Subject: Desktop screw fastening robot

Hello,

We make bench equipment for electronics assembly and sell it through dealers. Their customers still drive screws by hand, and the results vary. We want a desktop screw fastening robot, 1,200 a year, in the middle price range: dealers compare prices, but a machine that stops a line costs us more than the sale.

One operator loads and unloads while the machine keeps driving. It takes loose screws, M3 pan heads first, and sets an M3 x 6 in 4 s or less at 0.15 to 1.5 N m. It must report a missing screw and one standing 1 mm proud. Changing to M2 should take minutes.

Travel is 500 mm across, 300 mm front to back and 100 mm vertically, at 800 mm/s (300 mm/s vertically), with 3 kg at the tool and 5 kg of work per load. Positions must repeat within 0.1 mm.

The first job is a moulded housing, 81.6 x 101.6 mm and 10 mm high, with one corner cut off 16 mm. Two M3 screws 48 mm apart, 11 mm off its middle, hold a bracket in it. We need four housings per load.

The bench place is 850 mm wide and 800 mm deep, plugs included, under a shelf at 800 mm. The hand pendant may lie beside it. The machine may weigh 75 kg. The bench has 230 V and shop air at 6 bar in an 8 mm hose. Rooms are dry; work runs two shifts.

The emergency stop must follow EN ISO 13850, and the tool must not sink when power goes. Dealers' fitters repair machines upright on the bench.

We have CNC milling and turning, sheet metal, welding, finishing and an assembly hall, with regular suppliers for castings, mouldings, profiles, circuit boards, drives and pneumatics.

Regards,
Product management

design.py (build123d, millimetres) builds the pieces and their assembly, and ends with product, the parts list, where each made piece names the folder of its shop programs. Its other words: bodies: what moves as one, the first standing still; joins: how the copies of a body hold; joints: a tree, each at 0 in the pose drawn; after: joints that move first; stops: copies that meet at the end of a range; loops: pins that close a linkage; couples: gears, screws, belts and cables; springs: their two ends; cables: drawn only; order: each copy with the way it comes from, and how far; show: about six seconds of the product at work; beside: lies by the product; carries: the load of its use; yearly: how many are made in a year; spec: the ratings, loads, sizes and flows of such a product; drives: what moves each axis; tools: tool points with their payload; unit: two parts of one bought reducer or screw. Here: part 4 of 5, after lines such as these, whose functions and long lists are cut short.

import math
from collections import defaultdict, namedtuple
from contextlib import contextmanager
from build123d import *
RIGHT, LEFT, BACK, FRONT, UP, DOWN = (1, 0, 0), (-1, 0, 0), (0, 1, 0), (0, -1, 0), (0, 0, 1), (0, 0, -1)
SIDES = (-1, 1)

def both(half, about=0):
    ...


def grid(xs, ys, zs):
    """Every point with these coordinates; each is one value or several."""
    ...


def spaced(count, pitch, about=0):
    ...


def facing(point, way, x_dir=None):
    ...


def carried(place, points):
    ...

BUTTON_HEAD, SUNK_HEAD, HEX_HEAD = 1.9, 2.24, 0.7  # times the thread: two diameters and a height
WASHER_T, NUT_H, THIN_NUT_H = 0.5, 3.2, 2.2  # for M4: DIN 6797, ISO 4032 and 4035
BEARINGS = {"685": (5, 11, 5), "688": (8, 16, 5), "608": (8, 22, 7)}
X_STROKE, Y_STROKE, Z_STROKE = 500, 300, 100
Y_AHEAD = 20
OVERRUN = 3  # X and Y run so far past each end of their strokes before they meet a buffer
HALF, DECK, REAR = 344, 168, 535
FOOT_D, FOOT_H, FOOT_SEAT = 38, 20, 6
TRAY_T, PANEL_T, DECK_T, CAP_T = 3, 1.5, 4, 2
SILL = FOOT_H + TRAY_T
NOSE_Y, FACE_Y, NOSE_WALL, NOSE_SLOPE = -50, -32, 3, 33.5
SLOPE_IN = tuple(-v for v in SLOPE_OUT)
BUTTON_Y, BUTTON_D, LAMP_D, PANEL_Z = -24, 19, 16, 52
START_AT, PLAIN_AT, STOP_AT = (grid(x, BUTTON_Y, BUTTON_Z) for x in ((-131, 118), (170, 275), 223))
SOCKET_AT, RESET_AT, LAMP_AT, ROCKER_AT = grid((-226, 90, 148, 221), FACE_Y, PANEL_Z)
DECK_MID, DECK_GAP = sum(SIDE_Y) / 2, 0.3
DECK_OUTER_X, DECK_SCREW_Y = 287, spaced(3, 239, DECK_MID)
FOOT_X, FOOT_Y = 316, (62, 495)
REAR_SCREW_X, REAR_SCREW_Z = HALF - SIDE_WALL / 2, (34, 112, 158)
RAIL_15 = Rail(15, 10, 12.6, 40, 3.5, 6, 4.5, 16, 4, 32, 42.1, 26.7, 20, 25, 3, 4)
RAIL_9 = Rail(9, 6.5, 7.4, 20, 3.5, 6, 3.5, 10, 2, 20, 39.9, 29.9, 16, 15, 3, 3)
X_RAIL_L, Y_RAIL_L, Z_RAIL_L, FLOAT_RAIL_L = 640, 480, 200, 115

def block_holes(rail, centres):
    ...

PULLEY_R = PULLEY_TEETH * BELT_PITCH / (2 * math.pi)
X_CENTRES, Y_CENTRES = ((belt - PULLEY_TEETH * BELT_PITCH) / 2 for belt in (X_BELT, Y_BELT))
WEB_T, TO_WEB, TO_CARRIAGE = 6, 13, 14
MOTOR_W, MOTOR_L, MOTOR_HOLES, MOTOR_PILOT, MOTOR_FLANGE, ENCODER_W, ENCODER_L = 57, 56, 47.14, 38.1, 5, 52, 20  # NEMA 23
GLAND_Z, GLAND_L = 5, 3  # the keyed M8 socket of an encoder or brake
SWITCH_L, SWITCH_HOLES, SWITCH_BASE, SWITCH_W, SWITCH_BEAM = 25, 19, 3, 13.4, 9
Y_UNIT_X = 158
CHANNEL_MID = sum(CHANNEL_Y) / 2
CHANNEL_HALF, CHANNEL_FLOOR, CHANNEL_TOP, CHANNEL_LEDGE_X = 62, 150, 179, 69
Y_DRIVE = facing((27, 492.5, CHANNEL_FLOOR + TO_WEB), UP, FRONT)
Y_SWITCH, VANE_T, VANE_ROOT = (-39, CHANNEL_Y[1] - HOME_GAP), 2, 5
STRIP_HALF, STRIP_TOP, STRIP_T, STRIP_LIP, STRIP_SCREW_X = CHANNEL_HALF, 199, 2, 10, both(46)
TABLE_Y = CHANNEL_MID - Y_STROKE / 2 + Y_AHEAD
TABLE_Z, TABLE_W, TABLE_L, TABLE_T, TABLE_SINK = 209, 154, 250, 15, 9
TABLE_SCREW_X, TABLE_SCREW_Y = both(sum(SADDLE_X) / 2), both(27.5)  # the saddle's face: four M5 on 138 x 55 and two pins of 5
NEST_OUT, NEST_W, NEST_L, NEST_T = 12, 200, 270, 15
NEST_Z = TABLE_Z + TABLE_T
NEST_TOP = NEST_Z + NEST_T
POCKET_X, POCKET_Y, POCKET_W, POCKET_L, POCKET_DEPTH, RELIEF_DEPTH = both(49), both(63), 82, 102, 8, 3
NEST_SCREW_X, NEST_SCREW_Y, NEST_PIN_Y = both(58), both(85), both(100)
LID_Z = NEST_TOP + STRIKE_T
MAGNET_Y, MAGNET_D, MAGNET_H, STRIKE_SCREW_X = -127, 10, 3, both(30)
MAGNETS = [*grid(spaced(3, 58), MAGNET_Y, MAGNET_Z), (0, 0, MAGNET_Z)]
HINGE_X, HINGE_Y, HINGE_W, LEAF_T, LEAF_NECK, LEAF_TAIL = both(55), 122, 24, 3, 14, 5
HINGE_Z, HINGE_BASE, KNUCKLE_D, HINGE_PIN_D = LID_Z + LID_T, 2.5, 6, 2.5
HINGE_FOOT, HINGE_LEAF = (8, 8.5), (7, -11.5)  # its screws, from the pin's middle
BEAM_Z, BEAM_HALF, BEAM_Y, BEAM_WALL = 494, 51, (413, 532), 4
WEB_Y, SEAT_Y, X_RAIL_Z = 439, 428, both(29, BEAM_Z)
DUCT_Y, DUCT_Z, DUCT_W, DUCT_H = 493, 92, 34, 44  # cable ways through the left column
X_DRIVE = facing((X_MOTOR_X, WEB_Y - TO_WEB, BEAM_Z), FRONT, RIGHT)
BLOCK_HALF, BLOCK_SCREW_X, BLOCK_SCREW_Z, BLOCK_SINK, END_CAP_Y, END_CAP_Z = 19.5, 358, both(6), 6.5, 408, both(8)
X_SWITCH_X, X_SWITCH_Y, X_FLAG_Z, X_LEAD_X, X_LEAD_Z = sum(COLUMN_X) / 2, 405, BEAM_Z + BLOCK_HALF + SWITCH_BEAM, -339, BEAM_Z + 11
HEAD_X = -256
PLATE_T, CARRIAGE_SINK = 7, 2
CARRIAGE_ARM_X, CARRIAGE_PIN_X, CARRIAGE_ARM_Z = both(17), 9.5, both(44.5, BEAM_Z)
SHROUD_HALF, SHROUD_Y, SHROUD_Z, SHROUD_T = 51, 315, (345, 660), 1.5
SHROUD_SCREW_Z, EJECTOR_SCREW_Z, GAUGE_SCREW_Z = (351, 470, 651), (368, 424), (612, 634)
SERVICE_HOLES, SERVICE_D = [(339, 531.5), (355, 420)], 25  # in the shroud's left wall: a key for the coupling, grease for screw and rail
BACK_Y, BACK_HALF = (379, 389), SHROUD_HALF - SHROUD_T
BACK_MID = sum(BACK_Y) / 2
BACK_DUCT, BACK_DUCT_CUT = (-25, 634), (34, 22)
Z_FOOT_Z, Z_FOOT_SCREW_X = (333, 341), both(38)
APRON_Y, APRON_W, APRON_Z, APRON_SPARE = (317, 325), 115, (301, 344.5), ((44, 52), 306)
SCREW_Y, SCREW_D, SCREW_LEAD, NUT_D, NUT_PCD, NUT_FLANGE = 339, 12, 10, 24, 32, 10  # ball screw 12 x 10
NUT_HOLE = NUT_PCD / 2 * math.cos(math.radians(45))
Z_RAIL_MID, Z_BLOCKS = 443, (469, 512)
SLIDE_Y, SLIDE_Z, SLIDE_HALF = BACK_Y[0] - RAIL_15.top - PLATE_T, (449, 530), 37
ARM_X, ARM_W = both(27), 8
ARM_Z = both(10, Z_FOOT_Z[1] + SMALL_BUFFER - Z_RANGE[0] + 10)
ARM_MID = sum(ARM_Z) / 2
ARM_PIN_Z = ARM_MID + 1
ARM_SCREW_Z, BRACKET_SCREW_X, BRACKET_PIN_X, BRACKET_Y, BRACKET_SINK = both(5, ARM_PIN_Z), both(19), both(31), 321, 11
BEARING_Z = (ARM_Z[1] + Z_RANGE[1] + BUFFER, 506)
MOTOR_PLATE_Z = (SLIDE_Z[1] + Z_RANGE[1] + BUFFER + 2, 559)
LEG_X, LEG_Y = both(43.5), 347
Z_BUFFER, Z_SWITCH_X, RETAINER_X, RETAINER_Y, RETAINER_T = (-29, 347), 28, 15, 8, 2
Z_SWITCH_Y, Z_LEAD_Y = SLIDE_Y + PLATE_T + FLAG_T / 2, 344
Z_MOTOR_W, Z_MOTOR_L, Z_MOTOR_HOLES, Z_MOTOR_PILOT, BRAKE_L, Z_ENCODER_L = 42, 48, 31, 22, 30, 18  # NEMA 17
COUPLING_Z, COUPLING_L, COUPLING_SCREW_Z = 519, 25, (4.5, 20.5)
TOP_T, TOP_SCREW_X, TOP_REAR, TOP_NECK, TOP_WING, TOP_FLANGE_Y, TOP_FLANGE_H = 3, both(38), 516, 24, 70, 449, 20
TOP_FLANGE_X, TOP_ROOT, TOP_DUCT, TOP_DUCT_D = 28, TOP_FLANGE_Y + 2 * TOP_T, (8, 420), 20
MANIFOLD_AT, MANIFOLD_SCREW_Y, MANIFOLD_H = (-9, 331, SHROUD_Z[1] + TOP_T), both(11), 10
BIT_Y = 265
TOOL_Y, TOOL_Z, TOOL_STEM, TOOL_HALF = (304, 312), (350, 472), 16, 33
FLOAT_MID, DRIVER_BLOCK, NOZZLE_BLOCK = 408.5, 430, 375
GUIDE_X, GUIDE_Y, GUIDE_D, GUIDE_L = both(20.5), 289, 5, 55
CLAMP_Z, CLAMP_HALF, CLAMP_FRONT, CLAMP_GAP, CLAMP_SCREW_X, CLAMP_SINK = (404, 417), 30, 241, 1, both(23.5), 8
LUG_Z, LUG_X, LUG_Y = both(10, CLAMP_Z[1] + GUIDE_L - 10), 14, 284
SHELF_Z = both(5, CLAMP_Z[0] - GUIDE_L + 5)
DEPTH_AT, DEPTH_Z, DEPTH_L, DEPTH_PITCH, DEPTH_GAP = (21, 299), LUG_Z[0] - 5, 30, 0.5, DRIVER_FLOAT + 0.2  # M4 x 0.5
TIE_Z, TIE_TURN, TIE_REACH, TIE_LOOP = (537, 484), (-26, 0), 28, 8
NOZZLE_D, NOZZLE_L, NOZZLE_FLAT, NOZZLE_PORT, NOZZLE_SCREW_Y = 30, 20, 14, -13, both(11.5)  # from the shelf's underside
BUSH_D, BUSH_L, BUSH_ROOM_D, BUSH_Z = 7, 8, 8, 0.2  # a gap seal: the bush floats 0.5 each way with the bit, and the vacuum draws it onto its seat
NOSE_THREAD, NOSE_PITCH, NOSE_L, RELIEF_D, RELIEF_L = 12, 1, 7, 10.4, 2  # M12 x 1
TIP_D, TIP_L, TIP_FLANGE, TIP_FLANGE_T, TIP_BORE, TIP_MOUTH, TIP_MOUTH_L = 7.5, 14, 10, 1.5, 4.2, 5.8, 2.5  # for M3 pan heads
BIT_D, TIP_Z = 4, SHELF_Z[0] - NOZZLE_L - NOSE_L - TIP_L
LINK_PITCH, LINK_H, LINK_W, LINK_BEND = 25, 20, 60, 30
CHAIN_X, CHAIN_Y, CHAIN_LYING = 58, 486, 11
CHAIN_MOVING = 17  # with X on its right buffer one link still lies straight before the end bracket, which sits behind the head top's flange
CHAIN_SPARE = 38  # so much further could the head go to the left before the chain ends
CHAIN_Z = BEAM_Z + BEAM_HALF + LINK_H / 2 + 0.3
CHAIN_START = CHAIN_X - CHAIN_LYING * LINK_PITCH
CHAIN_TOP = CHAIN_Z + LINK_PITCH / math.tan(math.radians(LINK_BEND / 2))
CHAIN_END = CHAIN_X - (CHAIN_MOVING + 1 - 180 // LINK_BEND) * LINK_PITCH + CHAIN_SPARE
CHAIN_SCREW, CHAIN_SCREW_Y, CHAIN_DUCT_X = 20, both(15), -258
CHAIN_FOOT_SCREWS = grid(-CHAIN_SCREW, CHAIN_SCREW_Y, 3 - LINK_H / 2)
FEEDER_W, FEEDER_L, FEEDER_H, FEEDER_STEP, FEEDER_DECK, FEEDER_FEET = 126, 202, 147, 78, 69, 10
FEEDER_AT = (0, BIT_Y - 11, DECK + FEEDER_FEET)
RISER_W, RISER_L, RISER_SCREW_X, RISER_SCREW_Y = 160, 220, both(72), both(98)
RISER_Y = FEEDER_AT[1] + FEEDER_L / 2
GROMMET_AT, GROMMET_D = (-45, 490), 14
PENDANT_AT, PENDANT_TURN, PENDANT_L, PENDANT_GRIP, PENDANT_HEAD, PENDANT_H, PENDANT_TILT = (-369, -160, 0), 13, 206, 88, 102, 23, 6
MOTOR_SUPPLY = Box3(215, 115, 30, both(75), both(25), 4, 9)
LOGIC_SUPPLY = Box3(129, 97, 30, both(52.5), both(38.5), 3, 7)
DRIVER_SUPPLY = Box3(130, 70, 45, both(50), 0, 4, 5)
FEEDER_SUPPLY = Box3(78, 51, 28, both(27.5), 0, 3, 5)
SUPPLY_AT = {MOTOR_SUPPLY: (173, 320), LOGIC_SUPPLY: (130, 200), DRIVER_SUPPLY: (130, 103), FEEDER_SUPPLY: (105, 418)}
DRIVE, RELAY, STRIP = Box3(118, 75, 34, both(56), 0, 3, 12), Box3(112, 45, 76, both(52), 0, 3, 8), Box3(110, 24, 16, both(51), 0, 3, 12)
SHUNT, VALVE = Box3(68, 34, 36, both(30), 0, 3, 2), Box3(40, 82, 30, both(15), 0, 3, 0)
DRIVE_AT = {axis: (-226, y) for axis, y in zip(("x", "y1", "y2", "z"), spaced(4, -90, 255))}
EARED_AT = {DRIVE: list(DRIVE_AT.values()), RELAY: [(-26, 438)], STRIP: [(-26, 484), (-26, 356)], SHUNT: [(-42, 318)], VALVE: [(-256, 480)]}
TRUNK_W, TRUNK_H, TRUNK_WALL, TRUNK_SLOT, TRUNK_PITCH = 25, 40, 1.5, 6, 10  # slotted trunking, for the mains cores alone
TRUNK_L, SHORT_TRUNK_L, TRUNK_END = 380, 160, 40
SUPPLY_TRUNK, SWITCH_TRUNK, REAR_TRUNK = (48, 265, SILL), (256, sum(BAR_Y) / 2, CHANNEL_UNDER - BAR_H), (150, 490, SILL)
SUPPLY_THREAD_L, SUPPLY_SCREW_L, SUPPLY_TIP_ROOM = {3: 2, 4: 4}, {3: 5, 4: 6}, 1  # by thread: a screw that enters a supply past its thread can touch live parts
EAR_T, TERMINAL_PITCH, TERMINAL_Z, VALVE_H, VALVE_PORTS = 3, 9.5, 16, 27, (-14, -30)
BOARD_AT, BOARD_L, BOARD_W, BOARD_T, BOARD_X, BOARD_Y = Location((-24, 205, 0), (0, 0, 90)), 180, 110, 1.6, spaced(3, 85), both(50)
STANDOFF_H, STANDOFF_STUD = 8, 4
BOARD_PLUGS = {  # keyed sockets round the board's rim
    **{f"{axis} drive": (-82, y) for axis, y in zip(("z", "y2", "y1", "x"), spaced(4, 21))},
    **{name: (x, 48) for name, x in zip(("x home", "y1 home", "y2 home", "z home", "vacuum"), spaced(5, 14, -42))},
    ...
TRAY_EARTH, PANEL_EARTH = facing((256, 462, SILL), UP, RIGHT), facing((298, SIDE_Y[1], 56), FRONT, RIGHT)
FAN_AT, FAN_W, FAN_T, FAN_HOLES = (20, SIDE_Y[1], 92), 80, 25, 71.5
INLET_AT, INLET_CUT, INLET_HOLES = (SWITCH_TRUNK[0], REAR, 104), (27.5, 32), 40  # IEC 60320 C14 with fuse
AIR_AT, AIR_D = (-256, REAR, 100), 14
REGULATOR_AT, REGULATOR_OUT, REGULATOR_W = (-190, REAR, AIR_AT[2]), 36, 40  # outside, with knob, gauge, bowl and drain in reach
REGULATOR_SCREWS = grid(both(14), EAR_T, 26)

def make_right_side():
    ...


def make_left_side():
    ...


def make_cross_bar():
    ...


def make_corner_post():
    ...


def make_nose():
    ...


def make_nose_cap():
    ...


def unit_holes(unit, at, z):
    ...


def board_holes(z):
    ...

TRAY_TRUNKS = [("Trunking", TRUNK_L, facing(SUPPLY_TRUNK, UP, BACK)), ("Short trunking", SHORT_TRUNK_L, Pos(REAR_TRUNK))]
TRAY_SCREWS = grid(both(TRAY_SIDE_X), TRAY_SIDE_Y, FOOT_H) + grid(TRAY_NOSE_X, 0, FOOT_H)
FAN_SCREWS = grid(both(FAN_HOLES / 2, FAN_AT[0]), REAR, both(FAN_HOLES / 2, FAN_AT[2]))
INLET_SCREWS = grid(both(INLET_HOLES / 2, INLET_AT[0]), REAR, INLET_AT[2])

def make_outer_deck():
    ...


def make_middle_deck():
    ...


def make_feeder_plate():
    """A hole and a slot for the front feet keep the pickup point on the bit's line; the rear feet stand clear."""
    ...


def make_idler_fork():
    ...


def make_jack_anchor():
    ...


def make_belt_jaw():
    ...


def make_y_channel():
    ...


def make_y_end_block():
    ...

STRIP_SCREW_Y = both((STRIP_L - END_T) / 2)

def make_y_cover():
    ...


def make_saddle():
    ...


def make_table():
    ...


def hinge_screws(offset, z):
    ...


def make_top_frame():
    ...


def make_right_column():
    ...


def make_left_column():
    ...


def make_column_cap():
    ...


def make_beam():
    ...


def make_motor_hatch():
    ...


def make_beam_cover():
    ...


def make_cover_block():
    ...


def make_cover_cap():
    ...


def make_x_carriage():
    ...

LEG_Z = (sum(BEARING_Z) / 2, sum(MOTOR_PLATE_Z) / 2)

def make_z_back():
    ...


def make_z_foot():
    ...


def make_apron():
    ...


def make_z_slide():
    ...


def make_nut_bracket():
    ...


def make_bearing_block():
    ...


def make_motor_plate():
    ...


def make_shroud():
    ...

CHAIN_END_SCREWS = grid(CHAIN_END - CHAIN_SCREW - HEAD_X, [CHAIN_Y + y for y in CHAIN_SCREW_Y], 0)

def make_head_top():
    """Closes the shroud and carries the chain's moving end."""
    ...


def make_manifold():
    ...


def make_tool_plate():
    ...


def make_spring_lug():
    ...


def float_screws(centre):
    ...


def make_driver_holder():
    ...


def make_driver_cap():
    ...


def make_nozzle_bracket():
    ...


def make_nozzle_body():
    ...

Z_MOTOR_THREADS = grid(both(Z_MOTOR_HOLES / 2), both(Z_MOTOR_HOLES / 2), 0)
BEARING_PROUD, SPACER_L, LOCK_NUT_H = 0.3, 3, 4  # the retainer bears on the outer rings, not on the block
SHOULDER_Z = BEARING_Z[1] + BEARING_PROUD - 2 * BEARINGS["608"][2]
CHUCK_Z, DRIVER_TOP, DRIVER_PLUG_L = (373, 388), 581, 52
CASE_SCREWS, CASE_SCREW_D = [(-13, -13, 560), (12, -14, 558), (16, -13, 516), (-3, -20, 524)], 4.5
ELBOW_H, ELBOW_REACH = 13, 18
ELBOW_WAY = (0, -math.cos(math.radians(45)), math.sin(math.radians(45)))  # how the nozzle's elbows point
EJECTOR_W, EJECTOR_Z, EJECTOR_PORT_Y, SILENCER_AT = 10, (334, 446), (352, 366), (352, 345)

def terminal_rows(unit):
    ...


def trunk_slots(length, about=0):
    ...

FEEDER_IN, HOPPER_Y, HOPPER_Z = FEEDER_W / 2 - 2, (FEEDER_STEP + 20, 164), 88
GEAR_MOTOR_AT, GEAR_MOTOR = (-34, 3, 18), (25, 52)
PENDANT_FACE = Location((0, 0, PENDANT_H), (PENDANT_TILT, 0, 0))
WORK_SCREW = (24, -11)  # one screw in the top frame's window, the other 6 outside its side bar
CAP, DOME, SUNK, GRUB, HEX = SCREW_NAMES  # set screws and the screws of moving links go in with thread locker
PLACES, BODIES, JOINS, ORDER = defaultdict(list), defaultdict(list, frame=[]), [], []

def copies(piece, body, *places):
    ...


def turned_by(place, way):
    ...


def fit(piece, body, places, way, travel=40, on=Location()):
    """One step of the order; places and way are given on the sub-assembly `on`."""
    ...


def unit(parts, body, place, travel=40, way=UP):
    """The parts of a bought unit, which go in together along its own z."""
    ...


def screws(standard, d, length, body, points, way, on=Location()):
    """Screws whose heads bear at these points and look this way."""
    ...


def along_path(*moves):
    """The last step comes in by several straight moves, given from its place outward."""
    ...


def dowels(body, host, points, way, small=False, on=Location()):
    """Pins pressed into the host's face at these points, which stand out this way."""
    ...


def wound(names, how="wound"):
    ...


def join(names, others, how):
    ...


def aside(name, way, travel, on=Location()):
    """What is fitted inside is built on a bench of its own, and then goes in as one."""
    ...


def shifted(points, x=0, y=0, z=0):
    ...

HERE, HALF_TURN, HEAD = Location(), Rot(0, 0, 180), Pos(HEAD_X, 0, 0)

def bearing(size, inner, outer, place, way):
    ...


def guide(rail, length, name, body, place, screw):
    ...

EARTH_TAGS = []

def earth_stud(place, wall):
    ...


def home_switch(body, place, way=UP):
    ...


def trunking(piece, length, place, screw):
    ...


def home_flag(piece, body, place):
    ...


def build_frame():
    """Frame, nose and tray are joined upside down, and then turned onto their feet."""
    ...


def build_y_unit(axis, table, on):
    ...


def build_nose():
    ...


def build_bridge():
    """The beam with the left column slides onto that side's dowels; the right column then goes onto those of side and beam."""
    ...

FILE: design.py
def build_z_unit():
    axis = HEAD * Pos(0, SCREW_Y, 0)
    with aside("z frame", FRONT, 40):
        back = fit("Z back", "head", HEAD, UP)
        join(fit("Back grommet", "head", HEAD * facing((BACK_DUCT[0], BACK_Y[0], BACK_DUCT[1]), BACK, RIGHT), BACK), back, "press")
        along = HEAD * facing((0, BACK_Y[0], Z_RAIL_MID), FRONT, UP)
        guide(RAIL_15, Z_RAIL_L, "Z rail", "head", along, (3, 12))
        fit("Z foot", "head", HEAD, FRONT)
        screws(CAP, 4, 20, "head", grid(Z_FOOT_SCREW_X, BACK_Y[1], sum(Z_FOOT_Z) / 2), BACK, HEAD)
        fit("Small buffer", "head", HEAD * Pos(*Z_BUFFER, Z_FOOT_Z[1]), UP, 10)
    screws(CAP, 4, 16, "head", grid(CARRIAGE_ARM_X, BACK_Y[0] + 5, CARRIAGE_ARM_Z), FRONT, HEAD)
    for z in Z_BLOCKS:
        fit("Guide block", "z slide", Pos(z - Z_RAIL_MID, 0, 0), RIGHT, 220, along)
    with aside("z slide plate", FRONT, 60):
        fit("Z slide", "z slide", HEAD, FRONT)
        home_flag("Flag", "z slide", HEAD * facing((Z_SWITCH_X, SLIDE_Y + PLATE_T, SLIDE_Z[1]), BACK, LEFT))
    screws(SUNK, 3, 10, "z slide", grid(both(RAIL_15.across / 2), SLIDE_Y, block_holes(RAIL_15, Z_BLOCKS)), FRONT, HEAD)
    with aside("nut bracket", FRONT, 40):
        bracket = fit("Nut bracket", "z slide", HEAD, FRONT)
        dowels("z slide", bracket, grid(BRACKET_PIN_X, SLIDE_Y, ARM_MID), BACK, True, HEAD)
        dowels("z slide", bracket, grid(ARM_X, TOOL_Y[1], ARM_PIN_Z), FRONT, True, HEAD)
    screws(CAP, 4, 30, "z slide", grid(BRACKET_SCREW_X, BRACKET_Y + BRACKET_SINK, ARM_MID), FRONT, HEAD)
    with aside("z screw", UP, 150):
        screw = unit([("Ball screw", HERE, "z rotor"), ("Ball nut", Pos(0, 0, ARM_Z[1]), "z slide")], None, axis)[:1]
        join(bearing("688", "z rotor", "head", axis * Pos(0, 0, Z_FOOT_Z[1] - BEARINGS["688"][2]), DOWN)[:1], screw, "press")
    screws(DOME, 4, 20, "z slide", grid(both(NUT_HOLE), both(NUT_HOLE), ARM_Z[1] + NUT_FLANGE), UP, axis)
    with aside("z bearing block", UP, 180):
        fit("Bearing block", "head", HEAD, UP)
        fit("Buffer", "head", HEAD * facing((*Z_BUFFER, BEARING_Z[0]), DOWN), DOWN, 10)
    screws(CAP, 4, 40, "head", grid(LEG_X, LEG_Y, LEG_Z[0]), FRONT, HEAD)
    for k in range(2):
        bearing("608", "z rotor", "head", axis * Pos(0, 0, SHOULDER_Z + k * BEARINGS["608"][2]), UP)
    seat = axis * Pos(0, 0, BEARING_Z[1] + BEARING_PROUD)
    fit("Bearing retainer", "head", seat, UP)
    screws(DOME, 3, 8, "head", grid(both(RETAINER_X), both(RETAINER_Y), RETAINER_T), UP, seat)
    fit("Bearing spacer", "z rotor", seat, UP)
    for k in range(2):  # jammed against each other
        fit("Lock nut", "z rotor", seat * Pos(0, 0, SPACER_L + k * LOCK_NUT_H), UP)
    fit("Coupling", "z rotor", axis * Pos(0, 0, COUPLING_Z), UP)
    with aside("z motor", UP, 120):
        fit("Motor plate", "head", HEAD, UP)
        unit([("Z motor", HERE), ("Z brake", Pos(0, 0, -Z_MOTOR_L)), ("Z encoder", Pos(0, 0, -Z_MOTOR_L - BRAKE_L)), ("Z rotor", Rot(0, 0, -90), "z rotor")],
             "head", axis * facing((0, 0, MOTOR_PLATE_Z[1]), DOWN, LEFT), 40, DOWN)
        screws(CAP, 3, 10, "head", shifted(Z_MOTOR_THREADS, z=MOTOR_PLATE_Z[0] + 4), DOWN, axis)
        home_switch("head", HEAD * facing((Z_SWITCH_X, Z_SWITCH_Y, MOTOR_PLATE_Z[0]), DOWN, RIGHT))
    screws(CAP, 4, 40, "head", grid(LEG_X, LEG_Y, LEG_Z[1]), FRONT, HEAD)
    screws(GRUB, 4, 6, "z rotor", [(0, -flat - 6, COUPLING_Z + z) for flat, z in zip((2.5, 2), COUPLING_SCREW_Z)], FRONT, axis)


def close_head():
    fit("Apron", "head", HEAD, FRONT)
    screws(SUNK, 4, 16, "head", grid(Z_FOOT_SCREW_X, APRON_Y[0], sum(Z_FOOT_Z) / 2), FRONT, HEAD)
    screws(CAP, 3, 8, "head", grid(APRON_SPARE[0], APRON_Y[0], APRON_SPARE[1]), FRONT, HEAD)
    shroud = fit("Shroud", "head", HEAD * Pos(0, SHROUD_Y, 0), FRONT, 90)
    join(fit("Blanking plug", "head", [facing((-SHROUD_HALF, y, z), LEFT) for y, z in SERVICE_HOLES], LEFT, 10, HEAD), shroud, "snap")
    for s in SIDES:
        screws(DOME, 3, 8, "head", grid(s * SHROUD_HALF, BACK_MID, SHROUD_SCREW_Z), (s, 0, 0), HEAD)
    side = HEAD * Pos(SHROUD_HALF, 0, 0)
    fit("Ejector", "head", side, RIGHT)
    fit("Vacuum switch", "head", side, RIGHT)
    screws(CAP, 3, 10, "head", grid(EAR_T, BACK_MID, EJECTOR_SCREW_Z + GAUGE_SCREW_Z), RIGHT, side)
    fit("Silencer", "head", side * facing((EJECTOR_W, *SILENCER_AT), RIGHT), RIGHT)
    roof, manifold = HEAD * Pos(0, 0, SHROUD_Z[1]), HEAD * Pos(MANIFOLD_AT)
    with aside("head top", UP, 40):
        top = fit("Head top", "head", roof, UP)
        join(fit("Head grommet", "head", roof * Pos(*TOP_DUCT, TOP_T), UP), top, "snap")
        fit("Manifold", "head", manifold, UP)
        screws(DOME, 3, 10, "head", grid(0, MANIFOLD_SCREW_Y, -TOP_T), DOWN, manifold)
    screws(DOME, 4, 10, "head", grid(TOP_SCREW_X, BACK_MID, TOP_T), UP, roof)
    fit("Elbow", "head", manifold * facing((0, 0, MANIFOLD_H), UP, LEFT), UP)
    fit("Straight fitting", "head", manifold * facing((12, 0, MANIFOLD_H / 2), RIGHT), RIGHT)


def build_floating_head():
    axis = HEAD * Pos(0, BIT_Y, 0)
    with aside("floating head", FRONT, 40):
        fit("Tool plate", "z slide", HEAD, FRONT)
        along = HEAD * facing((0, TOOL_Y[0], FLOAT_MID), FRONT, UP)
        guide(RAIL_9, FLOAT_RAIL_L, "Float rail", "z slide", along, (3, 8))
        for piece, body, z in (("Driver holder", "driver", DRIVER_BLOCK), ("Nozzle bracket", "nozzle", NOZZLE_BLOCK)):
            fit("Float block", body, Pos(z - FLOAT_MID, 0, 0), LEFT, 110, along)
            fit(piece, body, HEAD, FRONT)
            screws(CAP, 3, 8, body, float_screws(z), FRONT, HEAD)
        fit("Thin nut M4", "driver", HEAD * Pos(*DEPTH_AT, CLAMP_Z[1]), UP, 10)
        screws(HEX, 4, 25, "driver", [(*DEPTH_AT, DEPTH_Z - DEPTH_GAP - 4 * HEX_HEAD)], UP, HEAD)
    for turn in (0, 180):
        fit("Spring lug", "z slide", HEAD * Pos(0, 0, sum(LUG_Z) / 2) * Rot(0, turn, 0), FRONT)
    screws(CAP, 4, 35, "z slide", grid(ARM_X, LUG_Y, ARM_SCREW_Z), FRONT, HEAD)
    fit("Driver spring", "driver", [HEAD * Pos(p) for p in grid(GUIDE_X, GUIDE_Y, CLAMP_Z[1])], FRONT)
    fit("Guide post", "driver", [HEAD * facing(p, UP) for p in grid(GUIDE_X, GUIDE_Y, LUG_Z[1])], UP, 65)
    fit("Nozzle spring", "nozzle", [HEAD * Pos(p) for p in grid(GUIDE_X, GUIDE_Y, SHELF_Z[1])], FRONT)
    fit("Guide post", "driver", [HEAD * facing(p, DOWN) for p in grid(GUIDE_X, GUIDE_Y, SHELF_Z[0])], DOWN, 65)
    fit("Depth sensor", "z slide", HEAD * Pos(*DEPTH_AT, DEPTH_Z), UP, 50)
    fit("Sensor nut", "z slide", HEAD * Pos(*DEPTH_AT, LUG_Z[1]), UP, 10)
    driver, chuck, *_ = unit([("Screwdriver", HERE), ("Chuck", HERE, "spindle"), ("Screwdriver lever", HERE), ("Screwdriver plug", Pos(0, 0, DRIVER_TOP)),
                              *(("Screwdriver case screw", facing(p, FRONT)) for p in CASE_SCREWS)], "driver", axis, 50, FRONT)
    cap = fit("Driver cap", "driver", HEAD, FRONT)
    screws(CAP, 4, 25, "driver", grid(CLAMP_SCREW_X, CLAMP_FRONT + CLAMP_SINK, sum(CLAMP_Z) / 2), FRONT, HEAD)
    join(cap + ["Driver holder-1"], [driver], "clamp")
    join(fit("Bit", "spindle", axis, DOWN, 45), [chuck], "snap")  # a ball under the chuck's sleeve holds the bit
    seat = axis * Pos(0, 0, SHELF_Z[0])
    with aside("nozzle", DOWN, 50):  # two screws from below free it, and then the bit pulls out of its chuck
        fit("Nozzle body", "nozzle", seat, UP)
        fit("Bit bush", "nozzle", seat * Pos(0, 0, BUSH_Z), UP)
        fit("Nozzle tip", "nozzle", seat * Pos(0, 0, -NOZZLE_L - NOSE_L), DOWN)
        fit("Cap nut", "nozzle", seat * Pos(0, 0, -NOZZLE_L - NOSE_L - TIP_FLANGE_T), DOWN)
        for s in SIDES:
            fit("Elbow", "nozzle", seat * facing((s * NOZZLE_FLAT, 0, NOZZLE_PORT), (s, 0, 0), ELBOW_WAY), (s, 0, 0))
    screws(CAP, 3, 30, "nozzle", grid(0, NOZZLE_SCREW_Y, -NOZZLE_L), DOWN, seat)
    for piece, z, turn in zip(("Upper cable tie", "Lower cable tie"), TIE_Z, TIE_TURN):
        join(wound(copies(piece, "driver", axis * Pos(0, 0, z) * Rot(0, 0, turn)), "tied"), [driver], "tie")


def chain_bend(pin, travel):
    """How far the chain is bent at this pin when the head has gone so far: both runs lie level, and the links between them form an arc."""
    lying, rolled = divmod(travel + CHAIN_SPARE, 2 * LINK_PITCH)
    curled, rise, ahead, bend = 180 // LINK_BEND, CHAIN_TOP - CHAIN_Z, rolled - LINK_PITCH, LINK_BEND
    for _ in range(6):  # the bend settles where the arc's chord spans from run to run
        bend = 2 * math.degrees(math.asin(LINK_PITCH * math.sin(math.radians(curled * bend / 2)) / math.hypot(rise, ahead)))
    first = math.degrees(math.atan2(rise, ahead)) - (curled - 1) * bend / 2
    last = 180 - first - (curled - 1) * bend
    return round([*[0] * int(lying), first, *[bend] * (curled - 1), last, *[0] * CHAIN_MOVING][pin - 1], 3)


LINKS = [Pos(CHAIN_X - LINK_PITCH, CHAIN_Y, CHAIN_Z)]
for number in range(1, CHAIN_MOVING + 1):
    LINKS.append(LINKS[-1] * Pos(LINK_PITCH, 0, 0) * Rot(0, -chain_bend(number, 0), 0))


def build_chain():
    start = Pos(CHAIN_START, CHAIN_Y, CHAIN_Z)
    fit("Chain run", "frame", start, UP, 20)
    screws(SUNK, 4, 8, "frame", CHAIN_FOOT_SCREWS, UP, start)


def hang_chain():
    fit("Chain end", "head", Pos(CHAIN_END, CHAIN_Y, CHAIN_TOP), BACK, 80)
    screws(DOME, 4, 10, "head", shifted(CHAIN_END_SCREWS, z=SHROUD_Z[1] + TOP_T), UP, HEAD)
    for k in range(1, CHAIN_MOVING + 1):
        wound(copies("Chain link", f"chain link {k}", LINKS[k]), "opened")


def build_electrics():
    with aside("tray", DOWN, 110):
        fit("Tray", "frame", HERE, UP)
        for piece, box in (("Motor supply", MOTOR_SUPPLY), ("Logic supply", LOGIC_SUPPLY), ("Screwdriver supply", DRIVER_SUPPLY), ("Feeder supply", FEEDER_SUPPLY)):
            fit(piece, "frame", Pos(*SUPPLY_AT[box], SILL), UP)
            screws(DOME, box.thread, SUPPLY_SCREW_L[box.thread], "frame", unit_holes(box, SUPPLY_AT[box], FOOT_H), DOWN)
        for piece, box in (("Motor drive", DRIVE), ("Stop relay", RELAY), ("Terminal strip", STRIP), ("Braking shunt", SHUNT), ("Solenoid valve", VALVE)):
            fit(piece, "frame", [Pos(*at, SILL) for at in EARED_AT[box]], UP)
            screws(DOME, 3, 6, "frame", [p for at in EARED_AT[box] for p in unit_holes(box, at, SILL + EAR_T)], UP)
        fit("Standoff", "frame", [Pos(p) for p in board_holes(SILL)], UP)
        fit("Motion board", "frame", BOARD_AT * Pos(0, 0, SILL + STANDOFF_H), UP)
        screws(DOME, 3, 6, "frame", board_holes(SILL + STANDOFF_H + BOARD_T), UP)
        earth_stud(TRAY_EARTH, TRAY_T)
        for trunk in TRAY_TRUNKS:
            trunking(*trunk, 6)
    screws(DOME, 4, 8, "frame", TRAY_SCREWS, DOWN)
    fit("Foot", "frame", [Pos(p) for p in grid(both(FOOT_X), FOOT_Y, 0)], DOWN)
    screws(CAP, 6, 16, "frame", grid(both(FOOT_X), FOOT_Y, FOOT_H - FOOT_SEAT), DOWN)
    with aside("rear panel", BACK, 50):
        fit("Rear panel", "frame", HERE, BACK)
        fit("Fan", "frame", facing(FAN_AT, FRONT, RIGHT), FRONT)
        screws(DOME, 4, 10, "frame", FAN_SCREWS, BACK)
        fit("Mains inlet", "frame", facing(INLET_AT, BACK, LEFT), BACK)
        screws(DOME, 3, 8, "frame", shifted(INLET_SCREWS, y=3), BACK)
        fit("Nut M3", "frame", [facing(p, FRONT, UP) for p in shifted(INLET_SCREWS, y=-PANEL_T)], FRONT, 10)
        earth_stud(PANEL_EARTH, PANEL_T)
        fit("Air inlet", "frame", facing(AIR_AT, BACK), BACK)
        fit("Air inlet nut", "frame", Pos(0, -PANEL_T, 0) * facing(AIR_AT, FRONT), FRONT)
        regulator = Pos(REGULATOR_AT)
        fit("Filter regulator", "frame", regulator, BACK)
        screws(DOME, 4, 10, "frame", REGULATOR_SCREWS, BACK, regulator)
        fit("Nut M4", "frame", [facing(p, FRONT, UP) for p in shifted(REGULATOR_SCREWS, y=-EAR_T - PANEL_T)], FRONT, 10, regulator)
    screws(DOME, 4, 10, "frame", grid(both(REAR_SCREW_X), REAR, REAR_SCREW_Z), BACK)


def close_deck():
    """The decks go on when all is wired. They are the hatches for service too: each lifts over the rear panel and draws out."""
    way = (0, 0, DECK_T + 1), (0, 520, 0)
    for turn in (HERE, HALF_TURN):
        fit("Outer deck", "frame", Pos(0, DECK_MID, DECK) * turn, UP)
        along_path(*way)
    deck = fit("Middle deck", "frame", Pos(0, 0, DECK), UP)
    along_path(*way)
    inner = [s * Y_UNIT_X + x for s in SIDES for x in both(CHANNEL_LEDGE_X)]
    screws(SUNK, 4, 10, "frame", grid(both(DECK_OUTER_X), DECK_SCREW_Y, DECK) + grid(inner, DECK_SCREW_Y, DECK), UP)
    join(fit("Deck grommet", "frame", Pos(*GROMMET_AT, DECK), UP), deck, "snap")
    plate = Pos(0, RISER_Y, DECK)
    fit("Feeder plate", "frame", plate, UP)
    screws(CAP, 4, 8, "frame", grid(RISER_SCREW_X, RISER_SCREW_Y, DECK_T), UP, plate)
    for s in SIDES:
        strip = Pos(s * Y_UNIT_X, CHANNEL_MID, STRIP_TOP)
        fit("Y cover", "frame", strip, UP)
        screws(DOME, 3, 8, "frame", grid(STRIP_SCREW_X, STRIP_SCREW_Y, 0), UP, strip)


def build_fixture(s, table, lid):
    centre, nest = Pos(s * Y_UNIT_X, TABLE_Y, TABLE_Z) * Rot(0, 0, 90 - 90 * s), Pos(s * (Y_UNIT_X + NEST_OUT), TABLE_Y, 0)
    plate = fit("Table", table, centre, UP, 20)
    screws(CAP, 5, 16, table, grid(TABLE_SCREW_X, TABLE_SCREW_Y, TABLE_T - TABLE_SINK), UP, centre)
    join(fit("Dowel", table, [nest * Pos(0, y, NEST_Z - 9) for y in NEST_PIN_Y], UP, 20), plate, "press")
    fit("Nest", table, nest * Pos(0, 0, NEST_Z), UP, 20)
    screws(SUNK, 4, 16, table, grid(NEST_SCREW_X, NEST_SCREW_Y, NEST_TOP - POCKET_DEPTH), UP, nest)
    screws(SUNK, 4, 25, table, [(0, 0, NEST_TOP)], UP, nest)
    fit("Strike strip", table, nest * Pos(0, 0, NEST_TOP), UP)
    screws(SUNK, 3, 10, table, grid(STRIKE_SCREW_X, MAGNET_Y, LID_Z), UP, nest)
    if s < 0:
        pockets = [nest * Pos(p) for p in grid(POCKET_X, POCKET_Y, NEST_TOP - POCKET_DEPTH)]
        housings, brackets = fit("Work housing", table, pockets, UP, 20), fit("Work bracket", table, [p * Pos(0, 0, 3) for p in pockets], UP, 20)
        join(housings, ["Nest-1"], "rests")
        JOINS.extend([a, b, "rests"] for a, b in zip(brackets, housings))
    frame = fit("Top frame", lid, nest * Pos(0, 0, LID_Z), UP, 20)
    join(fit("Magnet", lid, [nest * Pos(p) for p in MAGNETS], UP, 10), frame, "glue")
    for x in HINGE_X:
        unit([("Hinge foot", HERE), ("Hinge leaf", HERE, lid)], table, nest * Pos(x, HINGE_Y, HINGE_Z), 20)
    screws(DOME, 3, 25, table, hinge_screws(HINGE_FOOT, NEST_TOP + HINGE_BASE), UP, nest)
    for piece, z in (("Washer M3", NEST_Z), ("Nut M3", NEST_Z - WASHER_T)):
        fit(piece, table, [facing(p, DOWN, RIGHT) for p in hinge_screws(HINGE_FOOT, z)], DOWN, 10, nest)
    screws(DOME, 3, 6, lid, hinge_screws(HINGE_LEAF, HINGE_Z + LEAF_T), UP, nest)


def set_feeder_and_pendant():
    panel = facing((29, FEEDER_STEP, 118), FRONT, RIGHT)
    feeder = unit([("Feeder case", HERE), ("Feeder left side", Pos(-FEEDER_IN - 1, 0, 0)), ("Feeder right side", Pos(FEEDER_IN + 1, 0, 0)), ("Feeder lid", HERE), ("Feeder track", HERE),
                   ("Feed ring", facing((0, HOPPER_Y[1] - 16, HOPPER_Z), BACK)), ("Feeder brush", HERE), ("Feeder gear motor", facing(GEAR_MOTOR_AT, BACK)), ("Feeder vibrator", Pos(6, 40, 3)),
                   ("Feeder emitter", Pos(-28, 13, FEEDER_DECK)), ("Feeder receiver", Pos(28, 13, FEEDER_DECK)),
                   ("Feeder counter", panel), ("Feeder display", panel * Pos(0, 7, 0.6)), ("Feeder keys", panel * Pos(0, -10, 0.6))], "frame", Pos(FEEDER_AT), 40)
    join(feeder[:1], ["Middle deck-1"], "rests")
    face = PENDANT_FACE
    unit([("Pendant base", HERE), ("Pendant top", HERE), ("Pendant bezel", face * Pos(0, 158, 0)), ("Pendant screen", face * Pos(0, 158, 0.6)), ("Pendant foil", face * Pos(0, 66, 0)),
          ("Pendant number keys", face * Pos(0, 40, 0.4)), ("Pendant jog keys", face * Pos(0, 99, 0.4)), ("Pendant mode keys", face * Pos(-8, 73, 0.4)),
          ("Pendant stop key", face * Pos(24, 73, 0.4))], "frame", PENDANT_PLACE)
    fit("Pendant plug", "frame", facing(SOCKET_AT, FRONT, RIGHT), FRONT, 20)


PENDANT_PLACE = Location(PENDANT_AT, (0, 0, PENDANT_TURN))
STATIONS = [(-1, "y1", "left table", "left top frame"), (1, "y2", "right table", "right top frame")]

build_frame()
build_nose()
build_electrics()
for side_sign, y_axis, table_body, _ in STATIONS:
    build_y_unit(y_axis, table_body, Pos(side_sign * Y_UNIT_X, 0, 0))
build_bridge()
build_chain()
build_z_unit()
close_head()
build_floating_head()
hang_chain()
close_deck()
for side_sign, _, table_body, lid_body in STATIONS:
    build_fixture(side_sign, table_body, lid_body)
set_feeder_and_pendant()


# ======== Cables and tubes; inside the covers ========
CABLES = []
BLACK, PALE, TUBE, BROWN, BLUE, EARTH, RED = "black rubber", "#b4b4b8 plastic", "#e4e4e4 plastic", "#6a3a1c plastic", "#2850c0 plastic", "#8cb428 plastic", "#c02020 plastic"
CORE_D, SIGNAL_D, MOTOR_D = 2.6, 4, 5  # one core of 1 mm2; 4 x 0.14; 4 x 0.5 or 6 x 0.14, screened
TUBE_D, TUBE_HOME = 6, 1
# A cable of several cores ends at one terminal of its row


def run(d, points, body="frame", sweep=3.4):
    """Straights between these corners, rounded to `sweep` diameters where there is room."""
    points = [Vector(p) for p in points]
    legs = [b - a for a, b in zip(points, points[1:])]
    ways = [leg.normalized() for leg in legs]
    wanted = [0, *(sweep * d * math.tan(math.radians(a.get_angle(b)) / 2) for a, b in zip(ways, ways[1:])), 0]
    room = [min(1, (leg.length - 0.2) / (a + b or 1)) for leg, a, b in zip(legs, wanted, wanted[1:])]
    marks = [(points[0], ways[0])]
    for k in range(1, len(legs)):
        back = wanted[k] * min(room[k - 1], room[k])
        marks += [(points[k] - ways[k - 1] * back, ways[k - 1]), (points[k] + ways[k] * back, ways[k])]
    marks = [mark for mark, after in zip(marks, [*marks[1:], (points[-1],)]) if mark is marks[0] or (after[0] - mark[0]).length > 1] + [(points[-1], ways[-1])]
    return [[body, [round(v, 2) for v in at], [round(v, 4) for v in way]] for at, way in marks]


def cable(d, finish, *stretches):
    CABLES.append({"d": d, "finish": finish, "through": [mark for stretch in stretches for mark in stretch]})


def wire(d, finish, *points):
    cable(d, finish, run(d, points))


def beyond(point, way, length):
    return tuple(Vector(point) + Vector(way) * length)


def down_to(point, level):
    return (*point[:2], level), point


def link(d, finish, start, end, level):
    """From one terminal up to this level, across, and down to the other."""
    wire(d, finish, *reversed(down_to(start, level)), *down_to(end, level))


def outlet(box, number):
    """A supply's terminal: live, neutral and earth first, then its outputs."""
    x, y = SUPPLY_AT[box]
    return x + 7 - box.length / 2, y - spaced(box.terminals, TERMINAL_PITCH)[number], SILL + TERMINAL_Z


def terminal(box, at, number, rear):
    return shifted(terminal_rows(box), *at, SILL)[2 * number + rear]


def plug(name):
    return carried(BOARD_AT, [(*BOARD_PLUGS[name], SILL + STANDOFF_H + BOARD_T)])[0]


def drive_terminal(axis, number):
    """From the outer end: encoder, motor, plus, minus, signals."""
    return terminal(DRIVE, DRIVE_AT[axis], number, True)


def motor_terminals(axis):
    return [drive_terminal(axis, 1), drive_terminal(axis, 0)]


def relay_terminal(number, mains=False):
    """Its front row is 24 V, its rear row mains."""
    return terminal(RELAY, EARED_AT[RELAY][0], number, mains)


def wire_mains():
    strip, rear_y = EARED_AT[STRIP][0], REAR_TRUNK[1]
    front, rear = both(TRUNK_L / 2 + 12, SWITCH_TRUNK[1])
    pins = grid(spaced(3, 7, INLET_AT[0]), REAR - 32, INLET_AT[2] + 4)

    def to_strip(x, number, level):
        return (x, rear_y, level), *down_to(terminal(STRIP, strip, number, True), level)

    for pole, (colour, pin, x) in enumerate(zip((BROWN, BLUE), pins[::2], both(5, ROCKER_AT[0]))):
        low, high = grid(x, FACE_Y + 26, both(5.5, PANEL_Z))
        wire(CORE_D, colour, pin, (pin[0], front - 6, pin[2]), beyond(high, BACK, 28), high)
        wire(CORE_D, colour, low, beyond(low, BACK, 34), *grid(pin[0], (front, rear), 94), (pin[0], rear + 12, 60 - 3 * pole), *to_strip(pin[0], 4 * pole, 60 - 3 * pole))
    left, right, nose, tray, panel = EARTH_TAGS
    wire(CORE_D, EARTH, pins[1], beyond(pins[1], FRONT, 16), *down_to(tray, 80))
    wire(CORE_D, EARTH, panel, beyond(panel, FRONT, 40), *down_to(beyond(tray, LEFT, 3), 42))
    wire(CORE_D, EARTH, *reversed(down_to(left, 66)), (-200, 445, 66), (-100, 450, 66), (-90, rear_y + 6, 66), (-20, rear_y + 6, 66), *down_to(terminal(STRIP, strip, 8, True), 66))
    for number, tag, level in ((9, beyond(tray, BACK, 2.5), 54), (10, right, 51)):
        wire(CORE_D, EARTH, *reversed(down_to(tag, level)), *to_strip(tag[0], number, level))
    wire(CORE_D, EARTH, nose, beyond(nose, BACK, 40), (290, 200, 48), *to_strip(290, 11, 48))
    switched, wall = {MOTOR_SUPPLY: (4, 6), DRIVER_SUPPLY: (5, 7)}, SUPPLY_TRUNK[0] + (TRUNK_W - TRUNK_WALL) / 2
    for k, box in enumerate(SUPPLY_AT):
        level = 49 + 3.4 * k
        for pole, (colour, x) in enumerate(zip((BROWN, BLUE, EARTH), spaced(3, -4, SUPPLY_TRUNK[0] - 2))):
            start, end = terminal(STRIP, strip, 4 * pole + 3 - k, False), outlet(box, pole)
            way = [*reversed(down_to(start, level)), (x, start[1] - 3 * (2 - pole), level)]
            if box in switched and colour == BROWN:
                into, out = (relay_terminal(number, True) for number in switched[box])
                link(CORE_D, colour, start, into, into[2] + 10)
                way = [out, beyond(out, UP, 10), *grid(out[0], way[-1][1], (out[2] + 10, level)), way[-1]]
            slot = min(trunk_slots(TRUNK_L, SUPPLY_TRUNK[1]), key=lambda y: abs(y - end[1]))
            wire(CORE_D, colour, *way, (x, end[1] + (slot - end[1]) * (end[0] - x) / (end[0] - wall), level), *down_to(end, level))


def wire_power():
    bus = EARED_AT[STRIP][1]
    for box in (MOTOR_SUPPLY, LOGIC_SUPPLY):  # 0 V is earthed
        link(CORE_D, EARTH, outlet(box, 2), outlet(box, 4), 49)
    for pole, colour in enumerate((RED, BLACK)):
        link(CORE_D, colour, outlet(MOTOR_SUPPLY, 8 - 3 * pole), terminal(STRIP, bus, 4 * pole + 3, False), 73 - 3 * pole)
        link(CORE_D, colour, terminal(STRIP, bus, 4 * pole, False), terminal(SHUNT, EARED_AT[SHUNT][0], pole, True), 69)
        link(CORE_D, colour, outlet(LOGIC_SUPPLY, 6 - 2 * pole), beyond(plug("supply"), LEFT, 4 * pole - 2), 70)
        for k, axis in enumerate(DRIVE_AT):
            link(CORE_D, colour, terminal(STRIP, bus, 4 * pole + k, True), drive_terminal(axis, 2 + pole), 76 - 3 * pole)
    for axis in DRIVE_AT:
        link(MOTOR_D, PALE, plug(f"{axis} drive"), drive_terminal(axis, 4), 81)
    link(SIGNAL_D, PALE, plug("screwdriver"), outlet(DRIVER_SUPPLY, 3), 78)
    link(SIGNAL_D, PALE, plug("relay"), relay_terminal(2), 114)


def wire_controls():
    ends = [*(plug(name) for name in ("left start", "right start", "pause", "origin")), relay_terminal(6)]
    for k, (at, end) in enumerate(zip(START_AT + PLAIN_AT + STOP_AT, ends)):
        knee = beyond(at, SLOPE_IN, 48 + 3 * k)
        wire(SIGNAL_D, PALE, beyond(at, SLOPE_IN, 33), knee, (5 * k, 40, knee[2]), *down_to(end, max(knee[2], end[2] + 15)))
    for at, end, level in ((RESET_AT, relay_terminal(4), 114), (LAMP_AT, plug("lamp"), 84)):
        knee = beyond(at, BACK, 62)
        wire(SIGNAL_D, PALE, beyond(at, BACK, 33), knee, (*knee[:2], level), *down_to(end, level))
    wire(SIGNAL_D, PALE, beyond(SOCKET_AT, BACK, 9), beyond(SOCKET_AT, BACK, 65), *down_to(plug("pendant"), PANEL_Z))
    fan = (FAN_AT[0] - FAN_W / 2, FAN_AT[1] - FAN_T / 2, FAN_AT[2])
    wire(SIGNAL_D, PALE, fan, *grid(-92, (fan[1], 400), fan[2]), *down_to(plug("fan"), fan[2]))
    link(SIGNAL_D, PALE, shifted([(0, 28, VALVE.height)], *EARED_AT[VALVE][0], SILL)[0], plug("valve"), 115)
    for x, end in zip(both(2.2, GROMMET_AT[0]), (plug("feeder"), outlet(FEEDER_SUPPLY, 4))):
        wire(SIGNAL_D, BLACK, (x, FEEDER_AT[1] + FEEDER_L, 200), *grid(x, GROMMET_AT[1], (200, 134)), (x, 446, 134), (x, 418, 118), *down_to(end, 118))
    sleeve, ahead = carried(PENDANT_PLACE, grid(0, (-12, -36), 7))  # the pendant's cable on the bench
    cable(4, PALE, run(4, [beyond(SOCKET_AT, FRONT, 50), beyond(SOCKET_AT, FRONT, 80), (SOCKET_AT[0] - 12, -165, 2), (-290, -215, 2), ahead, sleeve], sweep=12))

def wire_axes():
    leads = ((MOTOR_W / 2, 0, 11 - MOTOR_L), (ENCODER_W / 2 + GLAND_L, 0, -MOTOR_L - GLAND_Z))
    flange = Pos(0, 0, -TO_WEB - WEB_T)
    for s, axis, _, _ in STATIONS:
        for start, end, level in zip(carried(Pos(s * Y_UNIT_X, 0, 0) * Y_DRIVE * flange, leads), motor_terminals(axis), (106, 94)):
            wire(MOTOR_D, BLACK, start, beyond(start, FRONT, 18), *down_to(end, level + 3 * s))
        x, y = s * Y_UNIT_X + Y_SWITCH[0], Y_SWITCH[1]
        wire(SIGNAL_D, PALE, (x, y, CHANNEL_FLOOR), (x, y, 114), (x, y - 70, 114), *down_to(plug(f"{axis} home"), 114))
    switch = (SWITCH_L / 2 - X_SWITCH_X, X_SWITCH_Y, BEAM_Z + BLOCK_HALF + SWITCH_BASE / 2)
    home = [switch, beyond(switch, RIGHT, 3), (X_LEAD_X - 2, X_SWITCH_Y + 9, switch[2] - 3), *grid(X_LEAD_X, (SEAT_Y, DUCT_Y - 11), X_LEAD_Z)]
    x, low = X_LEADS
    for start, end, d in zip([*([p] for p in carried(X_DRIVE * flange * HALF_TURN, leads)), home], [*motor_terminals("x"), plug("x home")], (MOTOR_D, MOTOR_D, SIGNAL_D)):
        _, y, z = start[-1]
        lane = y - DUCT_Y - 300
        wire(d, BLACK, *start, (x, y, z), (x, y, low), (lane, y, low), (lane, 445, low), *down_to(end, low))


# The leads lie in the left column in three rows: (x, level in the base), and for the head's the level in the beam
X_LEADS, THIN_LEADS, THICK_LEADS = (-353.5, 99), (-358.5, 92, BEAM_Z + 33.5), (-363.7, 86, BEAM_Z + 39.5)
CHAIN_LEADS = {"vacuum": SIGNAL_D, "air": TUBE_D, "depth": SIGNAL_D, "screwdriver": TUBE_D, "z home": SIGNAL_D, "motor": MOTOR_D, "brake": SIGNAL_D, "encoder": MOTOR_D}
LEAD_ROOM = 1.5
CHAIN_MOUTH = CHAIN_END - CHAIN_SCREW - 6 - HEAD_X  # they leave the end bracket here, and turn forward one outside the other


def to_head(name, finish, start, head, *stretches):
    """From the base up the left column, over the X motor and through the chain; `head` goes on from the chain's end."""
    d, widths, k = CHAIN_LEADS[name], [d + LEAD_ROOM for d in CHAIN_LEADS.values()], list(CHAIN_LEADS).index(name)
    across = (sum(widths[:k]) - sum(widths[k + 1:])) / 2
    (x, low, high), y, lane = THIN_LEADS if d == SIGNAL_D else THICK_LEADS, DUCT_Y + 0.52 * across, CHAIN_Y + across
    fixed = [*reversed(down_to(start, low)), *grid(y - DUCT_Y - 300, (max(start[1], 440), y), low), (x, y, low), (x, y, high),
             (CHAIN_DUCT_X - 12, lane, high), (CHAIN_DUCT_X + 8, lane, CHAIN_Z), (CHAIN_X - LINK_PITCH / 2, lane, CHAIN_Z)]
    rolling = [[f"chain link {k}", list(carried(LINKS[k], [(LINK_PITCH / 2, across, 0)])[0]), turned_by(LINKS[k], RIGHT)] for k in range(1, CHAIN_MOVING + 1)]
    leaving = [(CHAIN_END - HEAD_X - LINK_PITCH / 2, lane, CHAIN_TOP), (head[0], lane, CHAIN_TOP), *head[1:]]
    cable(d, finish, run(d, fixed), rolling, run(d, carried(HEAD, leaving), "head"), *stretches)


def on_head(d, body, *points):
    return run(d, carried(HEAD, points), body, 14)


def wire_head():
    top, side, rear = MOTOR_PLATE_Z[1] + Z_MOTOR_L, -Z_MOTOR_W / 2 - GLAND_L, SCREW_Y + Z_MOTOR_W / 2 + 4
    motor, encoder = motor_terminals("z")
    duct_x, duct_z = BACK_DUCT
    beam = MOTOR_PLATE_Z[0] - SWITCH_BEAM

    def through_back(x, z, y):
        return duct_x + x, (duct_x + x, BACK_Y[1] + 15, duct_z + z), (duct_x + x, y, duct_z + z)

    to_head("motor", BLACK, motor, (*through_back(10, -1, rear), (duct_x + 10, rear, top - 4)))
    to_head("encoder", BLACK, encoder, (*through_back(-11, 4, 375), *grid((-43, side), SCREW_Y, top + BRAKE_L + GLAND_Z)))
    to_head("brake", PALE, plug("brake"), (*through_back(-11, -4, 370), *grid((-38, side), SCREW_Y, top + GLAND_Z)))
    to_head("z home", PALE, plug("z home"), (*through_back(2, 6, 368), (Z_SWITCH_X, 368, duct_z + 6), *grid(Z_SWITCH_X, Z_LEAD_Y, (600, beam)), (Z_SWITCH_X, Z_SWITCH_Y - SWITCH_W / 2, beam)))
    gauge = sum(GAUGE_SCREW_Z) / 2 - 18
    to_head("vacuum", BLACK, plug("vacuum"), (CHAIN_MOUTH - 16, (22, 440, 628), (68, 400, 638), (68, 392, gauge - 20), (57, 370, gauge - 20), (57, 370, gauge)))
    x, y = TOP_DUCT
    to_head("screwdriver", PALE, outlet(DRIVER_SUPPLY, 4), (CHAIN_MOUTH - 35, (x - 3, y, 636), (x - 3, y, 686), (60, 385, 679), (78, 345, 669)),
            on_head(TUBE_D, "driver", (66, 220, 658), (22, 220, 653), (0, BIT_Y, 652), (0, BIT_Y, DRIVER_TOP + DRIVER_PLUG_L)))
    to_head("depth", PALE, plug("depth"), (CHAIN_MOUTH - 27, (x + 4, y, 644), (x + 4, y, 679), (56, 382, 674), (72, 345, 669)),
            on_head(SIGNAL_D, "z slide", (61, 226, 658), (27, 226, 653), (6, 284, 646), (-4, 296, 520), (*DEPTH_AT, 492), (*DEPTH_AT, DEPTH_Z + DEPTH_L)))


def lay_tubes():
    (valve_x, valve_y), behind = EARED_AT[VALVE][0], beyond(AIR_AT, BACK, REGULATOR_OUT)
    inlet, out = grid(valve_x, [valve_y + v for v in VALVE_PORTS], SILL + VALVE_H - TUBE_HOME)
    wire(8, BLUE, (REGULATOR_AT[0] - REGULATOR_W / 2 + TUBE_HOME, *behind[1:]), behind, beyond(AIR_AT, BACK, 6))
    wire(8, BLUE, beyond(AIR_AT, FRONT, 19), *down_to(inlet, AIR_AT[2]))
    port = SHROUD_HALF + EJECTOR_W / 2
    vacuum, pressure = (grid(port, v, (500, EJECTOR_Z[1] - TUBE_HOME)) for v in EJECTOR_PORT_Y)
    to_head("air", TUBE, out, (CHAIN_MOUTH - 26, (28, 420, 600), (port + 2, 394, 570), *pressure))
    x, y, z = MANIFOLD_AT
    cable(TUBE_D, TUBE, on_head(TUBE_D, "head", *grid((x + 28, x + 38), y, z + MANIFOLD_H / 2), (74, 340, 712), (84, 372, 672), (68, 358, 590), *vacuum))
    gauge = sum(GAUGE_SCREW_Z) / 2 - 18
    suction = on_head(TUBE_D, "head", *grid((x - ELBOW_REACH + TUBE_HOME, -47), y, z + MANIFOLD_H + ELBOW_H), (-45, 300, 680))
    sensing = on_head(TUBE_D, "head", (57, 352, gauge), (57, 352, gauge - 20), (80, 388, gauge - 20), (80, 388, 655), (30, 368, 698), (-35, 360, 674), (-36, 300, 670))
    for s, start, lane in ((1, suction, 0), (-1, sensing, 7)):
        mouth = beyond((s * (NOZZLE_FLAT + ELBOW_H), BIT_Y, SHELF_Z[0] + NOZZLE_PORT), ELBOW_WAY, ELBOW_REACH - TUBE_HOME)
        cable(TUBE_D, TUBE, start, on_head(TUBE_D, "driver", (lane - 27, 165, 650), (lane - 25, 165, 595), (lane - 20, 240, 575), (lane - 6, 237, 495), (1.5 * lane - 3, 236, 465)),
              on_head(TUBE_D, "nozzle", (2.4 * lane, 232 - lane, 410), (1.5 * lane, 224 - 1.5 * lane, 380), beyond(mouth, ELBOW_WAY, 20), mouth))  # below the ties they bow freely as the nozzle floats


wire_mains()
wire_power()
wire_controls()
wire_axes()
wire_head()
lay_tubes()


# ======== Motion ========
def slide(name, on, moves, at, axis, span, **more):
    return {"name": name, "type": "slide", "on": on, "moves": moves, "at": list(at), "axis": list(axis), "range": list(span), **more}


def hinge(name, on, moves, at, axis, **more):
    return {"name": name, "type": "hinge", "on": on, "moves": moves, "at": list(at), "axis": list(axis), **more}


BELT_AXES = [("y1", Pos(-Y_UNIT_X, 0, 0) * Y_DRIVE, Y_CENTRES, "Y belt-1", 1), ("y2", Pos(Y_UNIT_X, 0, 0) * Y_DRIVE, Y_CENTRES, "Y belt-2", 1), ("x", X_DRIVE, X_CENTRES, "X belt-1", -1)]
X_RANGE, Y_RANGE = (-OVERRUN, X_STROKE + OVERRUN), (-Y_AHEAD - OVERRUN, Y_STROKE - Y_AHEAD + OVERRUN)
PARK = -HEAD_X  # between cycles the head waits over the feeder, clear of both open top frames
BELT_PULL = 1200 / PULLEY_R  # newtons at the holding torque of 1.2 N m; a third of it at 800 rpm
SCREW_PUSH = 550 * 2 * math.pi * 0.9 / SCREW_LEAD  # newtons at 0.55 N m
PICK_Z, LAND_Z = FEEDER_AT[2] + FEEDER_DECK + 3.5 - TIP_Z, NEST_TOP - POCKET_DEPTH + 6 - TIP_Z
BIT_OUT, BIT_PUSH = 3.4, 8.5  # the floats with the screw home: about 33 N press, and a screw 1 mm proud trips the depth sensor
SCREW_STATIONS = both(WORK_SCREW[0], POCKET_X[0] - Y_UNIT_X - NEST_OUT - HEAD_X)  # both screws of the front left workpiece
SCREW_ROW = BIT_Y - TABLE_Y - POCKET_Y[0] - WORK_SCREW[1]


def head_at(x):
    return {"x": x, **{f"chain pin {k}": chain_bend(k, x) - chain_bend(k, 0) for k in range(1, CHAIN_MOVING)}}


def traverse(start, end, seconds, **others):
    """The head's run along the beam, with the chain rolling link by link."""
    marks = [x for x in range(-CHAIN_SPARE, X_STROKE, LINK_PITCH) if min(start, end) < x < max(start, end)]
    stations = [start, *sorted(marks, reverse=end < start), end]
    return [{"move": {**head_at(x), **{name: a + (b - a) * (x - start) / (end - start) for name, (a, b) in others.items()}},
             "seconds": seconds * (x - before) / (end - start), "steady": True} for before, x in zip(stations, stations[1:])]


def pick_and_drive(start, x, turn, **tables):
    """Takes a screw from the feeder, carries it to the work and drives it home."""
    return [*traverse(start, PARK, 0.5, **tables), {"move": {"z": PICK_Z}, "seconds": 0.3}, {"move": {"spindle": turn - 2160}, "seconds": 0.2}, {"move": {"z": 0}, "seconds": 0.3},
            *traverse(PARK, x, 0.4), {"move": {"z": LAND_Z}, "seconds": 0.4},
            {"move": {"z": LAND_Z - BIT_OUT - BIT_PUSH, "nozzle float": BIT_OUT, "driver float": BIT_PUSH, "spindle": turn}, "seconds": 0.6},
            {"move": {"z": LAND_Z, "nozzle float": 0, "driver float": 0}, "seconds": 0.1}, {"move": {"z": 0}, "seconds": 0.4}]


if __name__ == "__main__":
    def all_of(name, piece):
        return [place * piece for place in PLACES[name]]

    assembly = Compound(children=[
        *all_of("Left side", make_left_side()),  # Left side
        *all_of("Right side", make_right_side()),  # Right side
        *all_of("Nose", make_nose()),  # Nose
        *all_of("Y channel", make_y_channel()),  # Y channel
        *all_of("Saddle", make_saddle()),  # Saddle
        *all_of("Left column", make_left_column()),  # Left column
        *all_of("Right column", make_right_column()),  # Right column
        *all_of("Beam", make_beam()),  # Beam
        *all_of("Beam cover", make_beam_cover()),  # Beam cover
        *all_of("X carriage", make_x_carriage()),  # X carriage
        *all_of("Cross bar", make_cross_bar()),  # Cross bar
        *all_of("Corner post", make_corner_post()),  # Corner post
        *all_of("Idler fork", make_idler_fork()),  # Idler fork
        *all_of("Jack anchor", make_jack_anchor()),  # Jack anchor
        *all_of("Belt jaw", make_belt_jaw()),  # Belt jaw
        *all_of("Table", make_table()),  # Table
        *all_of("Cover block", make_cover_block()),  # Cover block
        *all_of("Z back", make_z_back()),  # Z back
        *all_of("Z foot", make_z_foot()),  # Z foot
        *all_of("Z slide", make_z_slide()),  # Z slide
        *all_of("Nut bracket", make_nut_bracket()),  # Nut bracket
        *all_of("Bearing block", make_bearing_block()),  # Bearing block
        *all_of("Motor plate", make_motor_plate()),  # Motor plate
        *all_of("Manifold", make_manifold()),  # Manifold
        *all_of("Driver holder", make_driver_holder()),  # Driver holder
        *all_of("Driver cap", make_driver_cap()),  # Driver cap
        *all_of("Nozzle bracket", make_nozzle_bracket()),  # Nozzle bracket
        *all_of("Nozzle body", make_nozzle_body()),  # Nozzle body
        *all_of("Y end block", make_y_end_block()),  # Y end block
        *all_of("Apron", make_apron()),  # Apron
        *all_of("Tool plate", make_tool_plate()),  # Tool plate
        *all_of("Spring lug", make_spring_lug()),  # Spring lug
        *all_of("Top frame", make_top_frame()),  # Top frame
        *all_of("Shroud", make_shroud()),  # Shroud
        *all_of("Head top", make_head_top()),  # Head top
        *all_of("Nose cap", make_nose_cap()),  # Nose cap
        *all_of("Outer deck", make_outer_deck()),  # Outer deck
        *all_of("Middle deck", make_middle_deck()),  # Middle deck
        *all_of("Feeder plate", make_feeder_plate()),  # Feeder plate
        *all_of("Column cap", make_column_cap()),  # Column cap
        *all_of("Motor hatch", make_motor_hatch()),  # Motor hatch
        *all_of("Cover cap", make_cover_cap()),  # Cover cap
        *all_of("Y cover", make_y_cover()),  # Y cover
